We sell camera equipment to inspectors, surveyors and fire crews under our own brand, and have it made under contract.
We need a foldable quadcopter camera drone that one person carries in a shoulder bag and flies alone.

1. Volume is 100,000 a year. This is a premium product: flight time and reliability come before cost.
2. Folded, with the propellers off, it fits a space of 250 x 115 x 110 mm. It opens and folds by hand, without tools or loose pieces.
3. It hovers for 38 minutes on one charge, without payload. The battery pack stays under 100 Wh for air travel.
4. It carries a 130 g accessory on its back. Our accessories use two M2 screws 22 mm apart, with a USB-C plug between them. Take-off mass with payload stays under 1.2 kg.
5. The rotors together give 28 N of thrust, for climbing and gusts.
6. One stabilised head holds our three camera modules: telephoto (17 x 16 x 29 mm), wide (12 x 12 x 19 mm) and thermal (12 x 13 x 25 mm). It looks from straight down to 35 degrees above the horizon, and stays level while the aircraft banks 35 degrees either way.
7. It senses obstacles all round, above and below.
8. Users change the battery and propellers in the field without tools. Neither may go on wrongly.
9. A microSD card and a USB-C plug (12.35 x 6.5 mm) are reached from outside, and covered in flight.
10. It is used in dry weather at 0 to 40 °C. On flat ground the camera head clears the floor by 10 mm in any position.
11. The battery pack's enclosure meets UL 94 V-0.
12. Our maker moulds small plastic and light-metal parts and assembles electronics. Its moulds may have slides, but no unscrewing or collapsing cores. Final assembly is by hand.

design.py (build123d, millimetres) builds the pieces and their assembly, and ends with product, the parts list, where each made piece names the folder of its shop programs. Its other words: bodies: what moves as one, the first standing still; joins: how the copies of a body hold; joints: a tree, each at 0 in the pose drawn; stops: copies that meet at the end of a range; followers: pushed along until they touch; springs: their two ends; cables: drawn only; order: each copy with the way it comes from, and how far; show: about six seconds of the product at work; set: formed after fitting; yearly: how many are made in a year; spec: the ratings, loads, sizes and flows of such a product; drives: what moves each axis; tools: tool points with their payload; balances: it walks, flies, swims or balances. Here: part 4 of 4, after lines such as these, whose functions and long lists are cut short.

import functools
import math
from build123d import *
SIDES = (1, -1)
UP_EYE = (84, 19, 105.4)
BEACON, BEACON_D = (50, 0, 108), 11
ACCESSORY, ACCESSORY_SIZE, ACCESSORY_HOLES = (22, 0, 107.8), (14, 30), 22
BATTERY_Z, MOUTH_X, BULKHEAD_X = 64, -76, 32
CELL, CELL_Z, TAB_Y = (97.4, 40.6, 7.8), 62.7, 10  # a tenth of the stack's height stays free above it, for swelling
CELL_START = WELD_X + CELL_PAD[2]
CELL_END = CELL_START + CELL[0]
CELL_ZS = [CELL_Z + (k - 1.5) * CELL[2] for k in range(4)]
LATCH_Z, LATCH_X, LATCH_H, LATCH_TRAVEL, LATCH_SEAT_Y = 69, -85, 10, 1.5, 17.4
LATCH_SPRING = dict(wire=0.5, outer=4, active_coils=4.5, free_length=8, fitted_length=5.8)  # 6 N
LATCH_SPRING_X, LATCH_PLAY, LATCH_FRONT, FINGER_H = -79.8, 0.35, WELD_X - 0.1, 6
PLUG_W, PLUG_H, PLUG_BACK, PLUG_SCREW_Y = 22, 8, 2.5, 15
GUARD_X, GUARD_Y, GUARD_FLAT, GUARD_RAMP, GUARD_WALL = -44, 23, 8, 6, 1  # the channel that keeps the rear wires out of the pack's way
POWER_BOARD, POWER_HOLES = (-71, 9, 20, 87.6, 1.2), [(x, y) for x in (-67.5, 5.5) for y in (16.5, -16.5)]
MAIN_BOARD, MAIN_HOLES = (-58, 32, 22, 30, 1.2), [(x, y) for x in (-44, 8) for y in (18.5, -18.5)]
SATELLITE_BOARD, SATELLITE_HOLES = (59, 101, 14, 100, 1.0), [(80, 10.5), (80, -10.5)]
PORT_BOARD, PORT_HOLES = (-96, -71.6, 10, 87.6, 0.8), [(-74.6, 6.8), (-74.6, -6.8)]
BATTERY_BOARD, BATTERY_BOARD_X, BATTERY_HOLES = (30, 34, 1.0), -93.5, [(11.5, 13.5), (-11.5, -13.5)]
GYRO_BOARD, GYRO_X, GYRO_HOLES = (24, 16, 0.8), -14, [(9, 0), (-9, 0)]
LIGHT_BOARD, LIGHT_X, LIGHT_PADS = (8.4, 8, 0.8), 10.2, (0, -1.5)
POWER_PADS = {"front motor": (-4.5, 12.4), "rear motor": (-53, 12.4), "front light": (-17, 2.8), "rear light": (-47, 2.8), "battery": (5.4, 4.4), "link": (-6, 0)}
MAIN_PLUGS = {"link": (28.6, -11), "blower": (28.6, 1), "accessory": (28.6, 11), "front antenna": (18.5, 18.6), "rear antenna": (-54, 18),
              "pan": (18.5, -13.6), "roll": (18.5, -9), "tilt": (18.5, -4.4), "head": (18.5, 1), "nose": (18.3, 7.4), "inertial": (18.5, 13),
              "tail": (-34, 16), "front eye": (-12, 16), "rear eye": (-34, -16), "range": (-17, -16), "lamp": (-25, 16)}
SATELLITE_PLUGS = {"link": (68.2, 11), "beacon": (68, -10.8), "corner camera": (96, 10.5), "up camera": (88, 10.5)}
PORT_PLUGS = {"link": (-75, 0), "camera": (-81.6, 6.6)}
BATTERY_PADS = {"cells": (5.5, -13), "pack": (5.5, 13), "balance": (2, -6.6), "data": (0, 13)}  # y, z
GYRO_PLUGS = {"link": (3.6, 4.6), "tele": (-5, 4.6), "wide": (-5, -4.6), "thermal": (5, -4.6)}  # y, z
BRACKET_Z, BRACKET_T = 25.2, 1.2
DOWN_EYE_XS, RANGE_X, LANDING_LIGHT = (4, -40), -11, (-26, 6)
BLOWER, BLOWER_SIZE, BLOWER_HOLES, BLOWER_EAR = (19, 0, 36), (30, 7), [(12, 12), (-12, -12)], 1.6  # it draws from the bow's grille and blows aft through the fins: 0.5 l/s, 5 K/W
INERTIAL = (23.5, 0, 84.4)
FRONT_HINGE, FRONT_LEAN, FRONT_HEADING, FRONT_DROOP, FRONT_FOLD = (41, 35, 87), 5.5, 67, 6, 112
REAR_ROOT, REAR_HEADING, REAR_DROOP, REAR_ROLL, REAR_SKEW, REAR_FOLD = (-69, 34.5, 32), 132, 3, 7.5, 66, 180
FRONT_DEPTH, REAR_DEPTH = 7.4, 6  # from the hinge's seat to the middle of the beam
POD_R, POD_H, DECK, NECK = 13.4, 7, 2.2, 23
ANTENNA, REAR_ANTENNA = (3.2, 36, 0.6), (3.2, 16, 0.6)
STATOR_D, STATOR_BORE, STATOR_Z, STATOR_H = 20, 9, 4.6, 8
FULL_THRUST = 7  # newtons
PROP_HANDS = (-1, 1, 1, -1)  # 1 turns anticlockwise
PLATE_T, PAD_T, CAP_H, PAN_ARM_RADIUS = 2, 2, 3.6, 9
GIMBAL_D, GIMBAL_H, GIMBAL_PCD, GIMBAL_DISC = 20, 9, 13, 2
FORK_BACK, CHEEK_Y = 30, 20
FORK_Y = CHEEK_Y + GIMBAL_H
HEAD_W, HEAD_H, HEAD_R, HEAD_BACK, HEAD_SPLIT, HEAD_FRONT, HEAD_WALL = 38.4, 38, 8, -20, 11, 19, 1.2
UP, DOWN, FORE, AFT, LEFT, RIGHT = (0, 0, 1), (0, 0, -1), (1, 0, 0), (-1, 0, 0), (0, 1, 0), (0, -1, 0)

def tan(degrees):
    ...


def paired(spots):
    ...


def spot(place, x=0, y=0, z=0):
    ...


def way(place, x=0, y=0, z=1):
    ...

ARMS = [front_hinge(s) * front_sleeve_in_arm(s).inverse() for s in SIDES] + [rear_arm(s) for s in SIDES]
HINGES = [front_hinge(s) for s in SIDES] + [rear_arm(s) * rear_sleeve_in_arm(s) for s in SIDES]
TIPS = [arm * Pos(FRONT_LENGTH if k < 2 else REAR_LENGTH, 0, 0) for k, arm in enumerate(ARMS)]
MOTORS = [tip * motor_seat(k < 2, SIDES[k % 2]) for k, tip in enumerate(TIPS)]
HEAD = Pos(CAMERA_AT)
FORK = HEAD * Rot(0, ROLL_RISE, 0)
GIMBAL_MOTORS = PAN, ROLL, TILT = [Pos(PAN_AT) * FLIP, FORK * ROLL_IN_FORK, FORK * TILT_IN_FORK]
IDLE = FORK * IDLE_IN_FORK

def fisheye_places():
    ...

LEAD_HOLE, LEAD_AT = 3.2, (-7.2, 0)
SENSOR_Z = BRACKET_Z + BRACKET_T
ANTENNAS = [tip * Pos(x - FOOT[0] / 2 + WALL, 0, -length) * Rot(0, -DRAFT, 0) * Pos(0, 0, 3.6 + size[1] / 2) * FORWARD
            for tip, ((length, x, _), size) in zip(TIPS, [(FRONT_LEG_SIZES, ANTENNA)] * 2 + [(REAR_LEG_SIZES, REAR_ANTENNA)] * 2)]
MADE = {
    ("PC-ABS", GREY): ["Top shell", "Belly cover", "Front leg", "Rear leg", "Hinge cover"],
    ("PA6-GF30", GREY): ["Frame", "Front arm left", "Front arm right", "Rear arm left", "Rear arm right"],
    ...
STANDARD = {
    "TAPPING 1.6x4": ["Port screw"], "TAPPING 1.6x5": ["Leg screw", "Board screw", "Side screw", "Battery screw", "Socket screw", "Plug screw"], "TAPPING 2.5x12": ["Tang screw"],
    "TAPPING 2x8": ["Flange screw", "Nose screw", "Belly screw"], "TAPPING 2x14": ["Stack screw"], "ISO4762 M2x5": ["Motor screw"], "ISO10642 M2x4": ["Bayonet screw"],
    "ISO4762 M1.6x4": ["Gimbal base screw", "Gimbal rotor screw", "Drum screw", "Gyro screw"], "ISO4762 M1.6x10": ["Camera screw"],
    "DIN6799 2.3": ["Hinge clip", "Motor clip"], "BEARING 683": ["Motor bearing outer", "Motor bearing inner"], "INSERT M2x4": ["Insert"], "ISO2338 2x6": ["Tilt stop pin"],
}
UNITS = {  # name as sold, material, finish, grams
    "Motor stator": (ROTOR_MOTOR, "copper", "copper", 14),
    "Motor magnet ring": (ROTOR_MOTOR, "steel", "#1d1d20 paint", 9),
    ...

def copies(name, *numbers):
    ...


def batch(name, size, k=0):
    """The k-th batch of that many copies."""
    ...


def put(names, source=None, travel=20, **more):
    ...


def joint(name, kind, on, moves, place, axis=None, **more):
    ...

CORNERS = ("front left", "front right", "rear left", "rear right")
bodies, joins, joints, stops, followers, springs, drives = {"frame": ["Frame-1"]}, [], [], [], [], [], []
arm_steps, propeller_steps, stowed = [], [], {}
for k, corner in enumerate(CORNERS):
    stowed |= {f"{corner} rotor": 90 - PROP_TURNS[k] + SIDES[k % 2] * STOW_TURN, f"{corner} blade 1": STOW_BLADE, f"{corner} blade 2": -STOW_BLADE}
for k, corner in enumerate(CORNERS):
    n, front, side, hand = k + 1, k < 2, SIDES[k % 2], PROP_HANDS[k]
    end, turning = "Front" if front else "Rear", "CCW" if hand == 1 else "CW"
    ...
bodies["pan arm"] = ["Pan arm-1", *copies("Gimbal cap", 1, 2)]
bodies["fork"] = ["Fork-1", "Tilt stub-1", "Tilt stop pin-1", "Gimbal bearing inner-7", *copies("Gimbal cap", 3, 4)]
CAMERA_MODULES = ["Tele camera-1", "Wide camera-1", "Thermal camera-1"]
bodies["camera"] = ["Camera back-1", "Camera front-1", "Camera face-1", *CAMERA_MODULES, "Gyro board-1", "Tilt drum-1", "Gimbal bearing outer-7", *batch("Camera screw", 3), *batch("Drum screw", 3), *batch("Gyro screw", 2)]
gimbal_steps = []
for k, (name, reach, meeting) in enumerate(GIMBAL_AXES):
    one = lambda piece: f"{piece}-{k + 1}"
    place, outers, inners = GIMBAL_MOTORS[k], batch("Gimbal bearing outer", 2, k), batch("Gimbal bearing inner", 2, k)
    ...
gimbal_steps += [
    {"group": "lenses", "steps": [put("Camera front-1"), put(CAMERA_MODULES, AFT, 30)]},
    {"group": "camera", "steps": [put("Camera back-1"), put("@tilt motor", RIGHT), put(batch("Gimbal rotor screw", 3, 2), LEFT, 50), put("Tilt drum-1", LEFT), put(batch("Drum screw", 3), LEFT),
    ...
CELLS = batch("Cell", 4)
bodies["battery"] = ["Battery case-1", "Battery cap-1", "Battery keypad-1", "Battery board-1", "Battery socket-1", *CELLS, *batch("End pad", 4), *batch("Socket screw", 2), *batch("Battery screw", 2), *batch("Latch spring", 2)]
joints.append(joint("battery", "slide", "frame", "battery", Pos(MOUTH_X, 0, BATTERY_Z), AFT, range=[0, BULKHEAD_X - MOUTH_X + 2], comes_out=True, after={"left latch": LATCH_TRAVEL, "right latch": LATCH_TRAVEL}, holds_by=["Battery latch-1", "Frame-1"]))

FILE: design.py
for n, (name, side) in enumerate(zip(("left latch", "right latch"), SIDES), 1):
    bodies[name] = [f"Battery latch-{n}"]
    joints.append(joint(name, "slide", "battery", name, Pos(LATCH_SPRING_X, side * 24, LATCH_Z), [0, -side, 0], range=[0, LATCH_TRAVEL]))
    springs.append({"copy": f"Latch spring-{n}", "from": ["battery", [LATCH_SPRING_X, side * LATCH_SEAT_Y, LATCH_Z]], "to": [name, [LATCH_SPRING_X, side * (LATCH_SEAT_Y + LATCH_SPRING["fitted_length"]), LATCH_Z]]})

DOWN_SENSORS = [*copies("Vision camera", 1, 2), *batch("Landing light", 2), "Range sensor-1"]
TOP_UNITS = [*copies("Vision camera", 3, 4), "Beacon-1", "Accessory socket-1"]
# The pack is welded by ultrasound. Gimbal caps and camera face stick with a soft adhesive, and are prised off to reach the screws.
# The inserts are knurled and pressed in hot, and the thermal pad sticks by its own tack
joins += [["Battery cap-1", "Battery case-1", "weld"], *([c, CELLS[1], "glue"] for c in batch("End pad", 4)), *([c, "Battery case-1", "glue"] for c in CELLS[:1]), *([a, b, "glue"] for a, b in zip(CELLS[1:], CELLS)),
          *([c, "Camera front-1", "glue"] for c in [*CAMERA_MODULES, "Camera face-1"]), *([f"Gimbal cap-{n}", on, "glue"] for n, on in enumerate(["Pan arm-1"] * 2 + ["Fork-1"] * 2, 1)),
          ["Tilt stub-1", "Fork-1", "press"], ["Tilt stop pin-1", "Fork-1", "press"], ["Gimbal bearing outer-7", "Tilt drum-1", "press"],
          *([c, on, "snap"] for c in batch("Damper", 4) for on in ("Gimbal plate-1", "Frame-1")),
          *([c, "Sensor bracket-1", "glue"] for c in DOWN_SENSORS), *([c, "Top shell-1", "glue"] for c in TOP_UNITS), *([c, "Frame-1", "glue"] for c in [*batch("Corner camera", 4), *batch("Wire guard", 2)]),
          *([c, "Top shell-1", "press"] for c in [*batch("Insert", 2), "Accessory cover-1"]), ["Port flap-1", "Frame-1", "snap"], ["Inertial pad-1", "Frame-1", "glue"], ["Inertial module-1", "Inertial pad-1", "glue"],
          ["Processor-1", "Main board-1", "solder"], ["Patch antenna-1", "Satellite board-1", "solder"], ["Thermal pad-1", "Heat sink-1", "glue"]]

aircraft_steps = [
    put("Frame-1"), put("Battery plug-1", AFT, 130), put(batch("Plug screw", 2), AFT, 130), *arm_steps,
    put(batch("Wire guard", 2), UP, 70),  # over the rear arms' wires, whose plugs have passed the empty holes
    put("Blower-1", DOWN, 30), put(copies("Board screw", 7, 8), DOWN), put(["Power board-1", "Inertial pad-1", "Port board-1"], UP), put("Inertial module-1", UP), put([*batch("Board screw", 4), *batch("Port screw", 2)], UP),
    {"group": "sensors", "steps": [put("Sensor bracket-1"), put(DOWN_SENSORS, UP)]},
    {"group": "core", "steps": [put("Main board-1"), put("Processor-1", UP), put("Thermal pad-1", UP), put("Heat sink-1", UP)]},
    put("@core", DOWN, 30), put("@sensors", DOWN), put(batch("Stack screw", 4), DOWN), *gimbal_steps,
    {"group": "satellite", "steps": [put("Satellite board-1"), put("Patch antenna-1", UP)]}, put("@satellite", UP), put(copies("Board screw", 5, 6), UP), put(batch("Corner camera", 4), UP),
    {"group": "top", "steps": [put("Top shell-1"), put(batch("Insert", 2), UP), put(TOP_UNITS, DOWN, 30)]},
    put("Port flap-1", UP), put("@top", UP, 30), put(batch("Nose screw", 2), DOWN, 15), put(batch("Side screw", 2, 0), LEFT), put(batch("Side screw", 2, 1), RIGHT),
    put("Belly cover-1", DOWN), put(batch("Belly screw", 4), DOWN), put("Accessory cover-1", UP), *propeller_steps]
order = [
    *(step for step in aircraft_steps if "group" in step), {"group": "aircraft", "steps": [step for step in aircraft_steps if "put" in step]},
    {"group": "battery cap", "steps": [put("Battery cap-1"), put("Battery keypad-1", FORE, 30), put("Battery board-1", FORE, 30), put(batch("Battery screw", 2), FORE, 30), put(batch("Battery latch", 2), FORE), put(batch("Latch spring", 2), FORE)]},
    {"group": "cells", "steps": [put(CELLS[0]), *(put(c, UP) for c in CELLS[1:]), put(batch("End pad", 2, 0), FORE), put(batch("End pad", 2, 1), AFT)]},
    put("Battery case-1"), put("Battery socket-1", AFT, 110), put(batch("Socket screw", 2), FORE), put("@cells", AFT, 100), put("@battery cap", AFT),
    put("@aircraft", FORE, 135, aside={f"Battery latch-{n}": [0, -side * LATCH_TRAVEL, 0] for n, side in enumerate(SIDES, 1)})]


def spin(turns, folded=False):
    return {f"{corner} rotor": hand * 360 * turns + folded * stowed[f"{corner} rotor"] for corner, hand in zip(CORNERS, PROP_HANDS)}


def swing_arms(end, angle):
    return {f"{end} {side} fold": angle for side in ("left", "right")}


show = [{"light": True, "seconds": 0.2},
        {"move": {**spin(2), "tilt": -90}, "seconds": 1.1, "steady": True},
        {"move": {**spin(4), "tilt": -30, "pan": 25, "roll": 20}, "seconds": 1.1, "steady": True},
        {"move": {**spin(6), "tilt": 20, "pan": -25, "roll": -20}, "seconds": 1.1, "steady": True},
        {"move": {**spin(7, True), "tilt": 0, "pan": 0, "roll": 0}, "seconds": 0.7},
        {"move": {name: angle for name, angle in stowed.items() if "blade" in name}, "seconds": 0.4},
        *({"move": swing_arms(end, angle), "seconds": 0.6} for end, angle in (("rear", REAR_FOLD), ("front", FRONT_FOLD), ("front", 0), ("rear", 0))),
        {"move": {name: 0 for name in stowed if "blade" in name}, "seconds": 0.4}]


def lead(d, finish, *corners):
    """A cable through corners (body, point), bent round each at a little over three diameters."""
    points = [Vector(*p) for _, p in corners]
    ways = [(b - a).normalized() for a, b in zip(points, points[1:])]
    through = [(corners[0][0], points[0], ways[0])]
    for (body, _), p, a, b in zip(corners[1:], points[1:], ways, ways[1:]):
        reach = 3.2 * d * tan(a.get_angle(b) / 2)
        through += [(body, p - a * reach, a), (body, p + b * reach, b)] if reach > 0.3 else [(body, p, (a + b).normalized())]
    through.append((corners[-1][0], points[-1], ways[-1]))
    return {"d": d, "finish": f"{finish} rubber", "through": [[body, [round(v, 2) for v in p], [round(v, 3) for v in w]] for body, p, w in through]}


def on(body, place, *points, side=1):
    return [(body, spot(place, x, side * y, z)) for x, y, z in points]


def fixed(*points, side=1, body="frame"):
    return on(body, Location(), *points, side=side)


def pad(sizes, at, lift=0):
    return (*at, sizes[3] + sizes[4] + lift)


def socket(name, side=1):
    x, y = MAIN_PLUGS[name]
    return x, side * y, MAIN_BOARD[3] - 0.4


def to_main(y, name):
    """Down the duct behind the bow, and aft under the main board to a socket."""
    x, plug_y, z = socket(name)
    return [(DUCT_X, y, BRACKET_Z + 0.6), (x + 6, plug_y, BRACKET_Z + 0.6), (x, plug_y, z)]


# Rails
#   15.4 V, 8 A in hover and 35 A at most: four cells, the battery board's fuses (40 A), switch and shunt, blade connector, two 14 AWG leads, power board.
#   15.4 V, 3 A: power board to main board, in the link loom with the motor commands and the pack's data line. Of this, 1.5 A go switched and fused to the accessory socket.
#   5 V, 0.3 A: the power board's converter, for its controller and the four arm lights.
#   5 V, 3 A and twice 3.3 V, 1.5 A: the main board's converters, for the processor, gimbal drivers, blower, cameras, sensors, lamps and small boards.
# Each rotor motor has a gate driver and six 4 milliohm transistors on the power board, which lose 1.2 W with their shunts at 8 A, and three thin-walled 22 AWG wires.
# Beside these run the light's pair and the antenna's coaxial cable.
# Each gimbal motor has a socket and a driver on the main board, and a ribbon through the hollow shafts that also brings its two Hall signals to the gimbal controller.
# Each camera has a socket and a video pair of its own to the processor; the head's coaxial bundle runs with the motors' ribbons.
# The gimbal's cables are wrapped in cloth tape where they pass through metal
# There is no wired stop button: the battery's key opens the pack's switch, which cuts all drives.
DUCT_X, GUARD_CABLE_Y = 43.6, GUARD_Y + GUARD_WALL + 1.1
cables = []
for k, corner in enumerate(CORNERS):
    side, arm, tip = SIDES[k % 2], f"{corner} arm", TIPS[k]
    at_tip = lambda *points: on(arm, tip, *points, side=side)
    at_root = lambda *points: on(arm, ARMS[k], *points, side=side)
    inside = lambda *points: fixed(*points, side=side)
    motor_end = on(arm, MOTORS[k], (-8.5, 0, STATOR_Z - 1)) + at_tip((-8.5, 0, 0))
    light_end = at_tip((LIGHT_X, *LIGHT_PADS), (-6, 0, -1.9), (-NECK - 4, 0, -1.9))
    antenna_x, _, antenna_z = spot(tip.inverse() * ANTENNAS[k], 0, (ANTENNA if k < 2 else REAR_ANTENNA)[1] / 2 - 3, 1)
    antenna_end = at_tip((antenna_x, 0, antenna_z), (antenna_x, 0, -1.2), (-14, 1.8, -2), (-NECK - 4, 1.8, -1), (-NECK - 30, 2, 1.6))
    if k < 2:
        # As the arm folds, 19 mm of its wires slide through the window into a loop in the duct
        round_root = lambda out, z: at_root((34, -out, 1.8 * z), (21 + out, 0, z), (10, 7.3 + out, z))
        cables += [lead(2.2, "black", *motor_end, *round_root(0, 0)[1:], *inside((30, 39, 79.4), (35.5, 25, 78.4), (41, 13.5, 78), (41, 13.5, 92.8), (22, 15, 98), pad(POWER_BOARD, POWER_PADS["front motor"], 9.3), pad(POWER_BOARD, POWER_PADS["front motor"], 1))),
                   lead(0.7, "blue", *light_end, *round_root(1.1, -1), *inside((28.8, 39, 78), (33.6, 26, 76.6), (39, 20.5, 76.6), (39, 20.5, 88.5), (12, 19, 93), (-13, 6, 94), pad(POWER_BOARD, POWER_PADS["front light"], 0.3))),
                   lead(0.8, "white", *antenna_end, *round_root(1.1, 1), *inside((28.8, 39, 80.8), (33.6, 26, 80.2), (42, 21.5, 80.2), *to_main(14, "front antenna")))]
    else:
        groove = lambda u, z: [*at_root((30, 0, 1.8 * z)), *on(arm, HINGES[k], (-z, u, REAR_DEPTH + u / tan(REAR_SKEW)), (-z, u, 1.5), side=side), *on("frame", HINGES[k], (-z, u, -24), side=side)]
        up_guard = lambda x, low, high: [(GUARD_X + x, GUARD_CABLE_Y, z) for z in (low, high)]
        cables += [lead(2.2, "black", *motor_end, *groove(7, 0), *inside((-73, 3.4, 29.4), (-62, 14, 35), *up_guard(-0.4, 35.6, 97.5), pad(POWER_BOARD, POWER_PADS["rear motor"], 9.3), pad(POWER_BOARD, POWER_PADS["rear motor"], 1))),
                   lead(0.7, "blue", *light_end, *groove(7.5, -1.1), *inside((-70, 2, 28.6), (-63, 9, 34), *up_guard(-2.6, 39, 94), pad(POWER_BOARD, POWER_PADS["rear light"], 0.3))),
                   lead(0.8, "white", *antenna_end, *groove(7.5, 1.1), *inside((-74, 1, 30.4), (-62, 10, 26.6), socket("rear antenna")))]

BATTERY_BACK, PLUG_END = BATTERY_BOARD_X + BATTERY_BOARD[2], BULKHEAD_X + PLUG_BACK
CELL_TOP = CELL_Z + 2 * CELL[2]


def beside_cells(y, drop=0):
    """From the battery board to the socket along the cells' upper edge, where they don't swell."""
    edge, z = math.copysign(CELL[1] / 2 + 0.2, y), CELL_TOP - drop
    return [(CELL_START - 5, edge, z), (CELL_END + 1.5, edge, z), (CELL_END + 4, y, z), (CELL_END + 4.6, y, BATTERY_Z + PLUG_H / 2 + 2)]


for side, colour, (nose_eye, tail_eye) in zip(SIDES, ("red", "black"), zip(fisheye_places()[:2], fisheye_places()[2:])):
    inside = lambda *points: fixed(*points, side=side)
    in_pack = lambda *points: fixed(*points, side=side, body="battery")
    (cell_y, cell_z), (pack_y, pack_z), tab_z = BATTERY_PADS["cells"], BATTERY_PADS["pack"], CELL_ZS[-1 if side == 1 else 0]
    # The plug's leads leave its back, and so pass its window ahead of it
    cables += [lead(2.6, colour, *inside((PLUG_END, 8.6, BATTERY_Z), (DUCT_X - 0.4, 8.6, BATTERY_Z), (40, 8.6, 97.5), (14, 5, 98), pad(POWER_BOARD, POWER_PADS["battery"], 1))),
               lead(1.2, colour, *in_pack((CELL_START, TAB_Y, tab_z), (-82, TAB_Y, tab_z), (-87, cell_y, BATTERY_Z + cell_z), (BATTERY_BACK, cell_y, BATTERY_Z + cell_z))),
               lead(0.5, colour, *in_pack((BATTERY_BACK, pack_y, BATTERY_Z + pack_z), *beside_cells(pack_y))),  # the pack's four leads are insulated copper straps, 6 x 0.5
               lead(0.6, "black", *on("frame", nose_eye, (-1.6, 0, -6.1), (-2.6, 0, -9)), *inside(pad(SATELLITE_BOARD, SATELLITE_PLUGS["corner camera"], 0.3))),
               lead(0.6, "black", *inside((UP_EYE[0] + 2, UP_EYE[1] - 3.5, UP_EYE[2] - 1.5), pad(SATELLITE_BOARD, SATELLITE_PLUGS["up camera"], 0.3))),
               lead(0.6, "black", *on("frame", tail_eye, (0, 0, -6.1), (0, 0, -10)), *inside(pad(PORT_BOARD, PORT_PLUGS["camera"], 0.3)))]

# The cells' tabs, welded in series
for k, (low, high) in enumerate(zip(CELL_ZS, CELL_ZS[1:])):
    y = TAB_Y * (1 - k)
    cables.append(lead(0.5, "grey", *fixed((CELL_START, y, low), (CELL_START - 2.5, y, low), (CELL_START - 2.5, y, high), (CELL_START, y, high), body="battery")))

TAP_Y, TAP_Z = BATTERY_PADS["balance"]
DOWN_LEADS = [((DOWN_EYE_XS[0], 0), 2.6, socket("front eye")), ((DOWN_EYE_XS[1], 0), 2.6, socket("rear eye")), ((RANGE_X, -4), 2.4, socket("range")),
              *((at, 2, socket("lamp", side)) for at, side in zip(paired([LANDING_LIGHT]), SIDES))]
cables += [lead(1, "white", *fixed((CELL_START, TAP_Y, BATTERY_Z + TAP_Z), (BATTERY_BACK, TAP_Y, BATTERY_Z + TAP_Z), body="battery")),  # cell taps and thermistor
           lead(0.5, "white", *fixed((BATTERY_BACK, 0, BATTERY_Z + BATTERY_PADS["data"][1]), *beside_cells(1, -1.2), body="battery")),
           lead(0.8, "white", *fixed((PLUG_END, 0, BATTERY_Z), (38, 0, BATTERY_Z), (38, 0, 96), (12, 0, 96), pad(POWER_BOARD, (POWER_PADS["battery"][0], 0), 0.3))),
           lead(1.4, "grey", *fixed(pad(POWER_BOARD, POWER_PADS["link"], 0.6), (4, -2, 99), (DUCT_X, -5.4, 99), *to_main(-5.4, "link"))),
           lead(0.8, "red", *fixed((BLOWER[0] + BLOWER_SIZE[0] / 2, 1, BLOWER[2] + 3), (40, 1, BLOWER[2] + 3), (40, 1, 27.6), socket("blower"))),
           lead(0.8, "black", *fixed(pad(PORT_BOARD, PORT_PLUGS["link"], 0.3), (-70, 0, 95), (GUARD_X + 2, 8, 95), *((GUARD_X + 2, GUARD_CABLE_Y, z) for z in (95, 27.6)), socket("tail"))),
           lead(0.6, "orange", *fixed((INERTIAL[0] + 6.5, 4, 90), (DUCT_X, 5.6, 90), *to_main(5.6, "inertial"))),
           lead(0.8, "black", *fixed((ACCESSORY[0] + 4, 3, 103), (DUCT_X, 4.4, 103), *to_main(4.4, "accessory"))),
           lead(0.8, "black", *fixed(pad(SATELLITE_BOARD, SATELLITE_PLUGS["link"], 0.4), (58, 10, 102), (DUCT_X, 3, 99), *to_main(3, "nose"))),
           lead(0.6, "red", *fixed((BEACON[0] + BEACON_D / 2 + 1, -5.5, BEACON[2] - 1.5), (60, -10, 104), pad(SATELLITE_BOARD, SATELLITE_PLUGS["beacon"], 0.3))),
           *(lead(0.6, "orange", *fixed((*at, SENSOR_Z + depth + 0.3), end)) for at, depth, end in DOWN_LEADS)]

# Gimbal: over the plate, down the pan shaft, along the pan arm, through the roll shaft and along the fork
UNDER_CAP = PAD_T + 1.2
to_gimbal = lambda y, name: fixed(*to_main(y, name)[::-1], (DUCT_X, y, 94.4))
to_fork = lambda y, name: [*to_gimbal(2 * y, name), *on("frame", PAN, (0, -y, -5.4)), *on("pan arm", PAN, (0, -y, GIMBAL_H + UNDER_CAP), (-20, -y, GIMBAL_H + UNDER_CAP)),
                     *on("pan arm", ROLL, (-14.6, y, -UNDER_CAP), (0, y, -UNDER_CAP)), *on("fork", FORK, (UNDER_CAP - FORK_BACK, y, 0))]
along_fork = lambda side: on("fork", FORK, (-25.6, 6, 0), (-26.6, 17, 0), (-22.6, 24.4, 0), (-15.6, 27.4, 0), (-12, FORK_Y + UNDER_CAP, 0), side=side)
GYRO_TOP = GYRO_X + GYRO_BOARD[2]
cables += [lead(0.5, "orange", *to_gimbal(-3.6, "pan"), *on("frame", PAN, (*LEAD_AT, -4.6), (*LEAD_AT, 2.6))),
           lead(0.5, "orange", *to_gimbal(-2.6, "roll"), *on("frame", PAN, (-0.8, 0.3, -4.8)), *on("pan arm", PAN, (-0.8, 0.3, GIMBAL_H + PAD_T + 0.5), (-19.6, 1.15, GIMBAL_H + UNDER_CAP)),
                *on("pan arm", ROLL, (-14.6, -1.15, -UNDER_CAP), (*LEAD_AT, -UNDER_CAP), (*LEAD_AT, 2.6))),
           lead(0.5, "orange", *to_fork(-0.7, "tilt"), *along_fork(-1), *on("fork", TILT, (*LEAD_AT, -UNDER_CAP), (*LEAD_AT, 2.6))),
           lead(0.9, "black", *to_fork(0.5, "head"), *along_fork(1), *on("fork", IDLE, (0.4, 0, -UNDER_CAP - 0.7)), *on("camera", HEAD, (0, 13, 0), (-10, 10.5, 2.5), (GYRO_TOP, *GYRO_PLUGS["link"]))),
           *(lead(0.5, "orange", *on("camera", HEAD, (HEAD_FRONT - 3 - depth, *GYRO_PLUGS[name]), (GYRO_TOP, *GYRO_PLUGS[name]))) for name, depth in (("tele", 25), ("wide", 15), ("thermal", 21)))]

product = {
    "name": "Folding camera quadcopter",
    "yearly": 100000,
    "pieces": {**{name: {"folder": name.lower().replace(" ", "_"), "material": material, "finish": finish} for (material, finish), names in MADE.items() for name in names},
               "Blade rivet": {"folder": "blade_rivet", "material": "stainless steel 304", "finish": "stainless steel", "set": True},
               **{name: {"bought": sold} for sold, names in STANDARD.items() for name in names},
               **{name: dict(zip(("bought", "material", "finish", "grams"), unit)) for name, unit in UNITS.items()}},
    "bodies": bodies, "joins": joins, "joints": joints, "stops": stops, "followers": followers, "springs": springs, "drives": drives, "cables": cables, "order": order, "show": show,
    "tools": [{"on": "Top shell-1", "at": list(ACCESSORY), "payload_kg": 0.13}],
    "balances": True,
    "spec": {"grams": 920, "volts": 15.4, "watts": 122, "run_hours": 0.63,
             "loads": [{"on": f"Motor base-{n}", "newtons": FULL_THRUST, "way": way(motor), "at": spot(motor)} for n, motor in enumerate(MOTORS, 1)]},
}
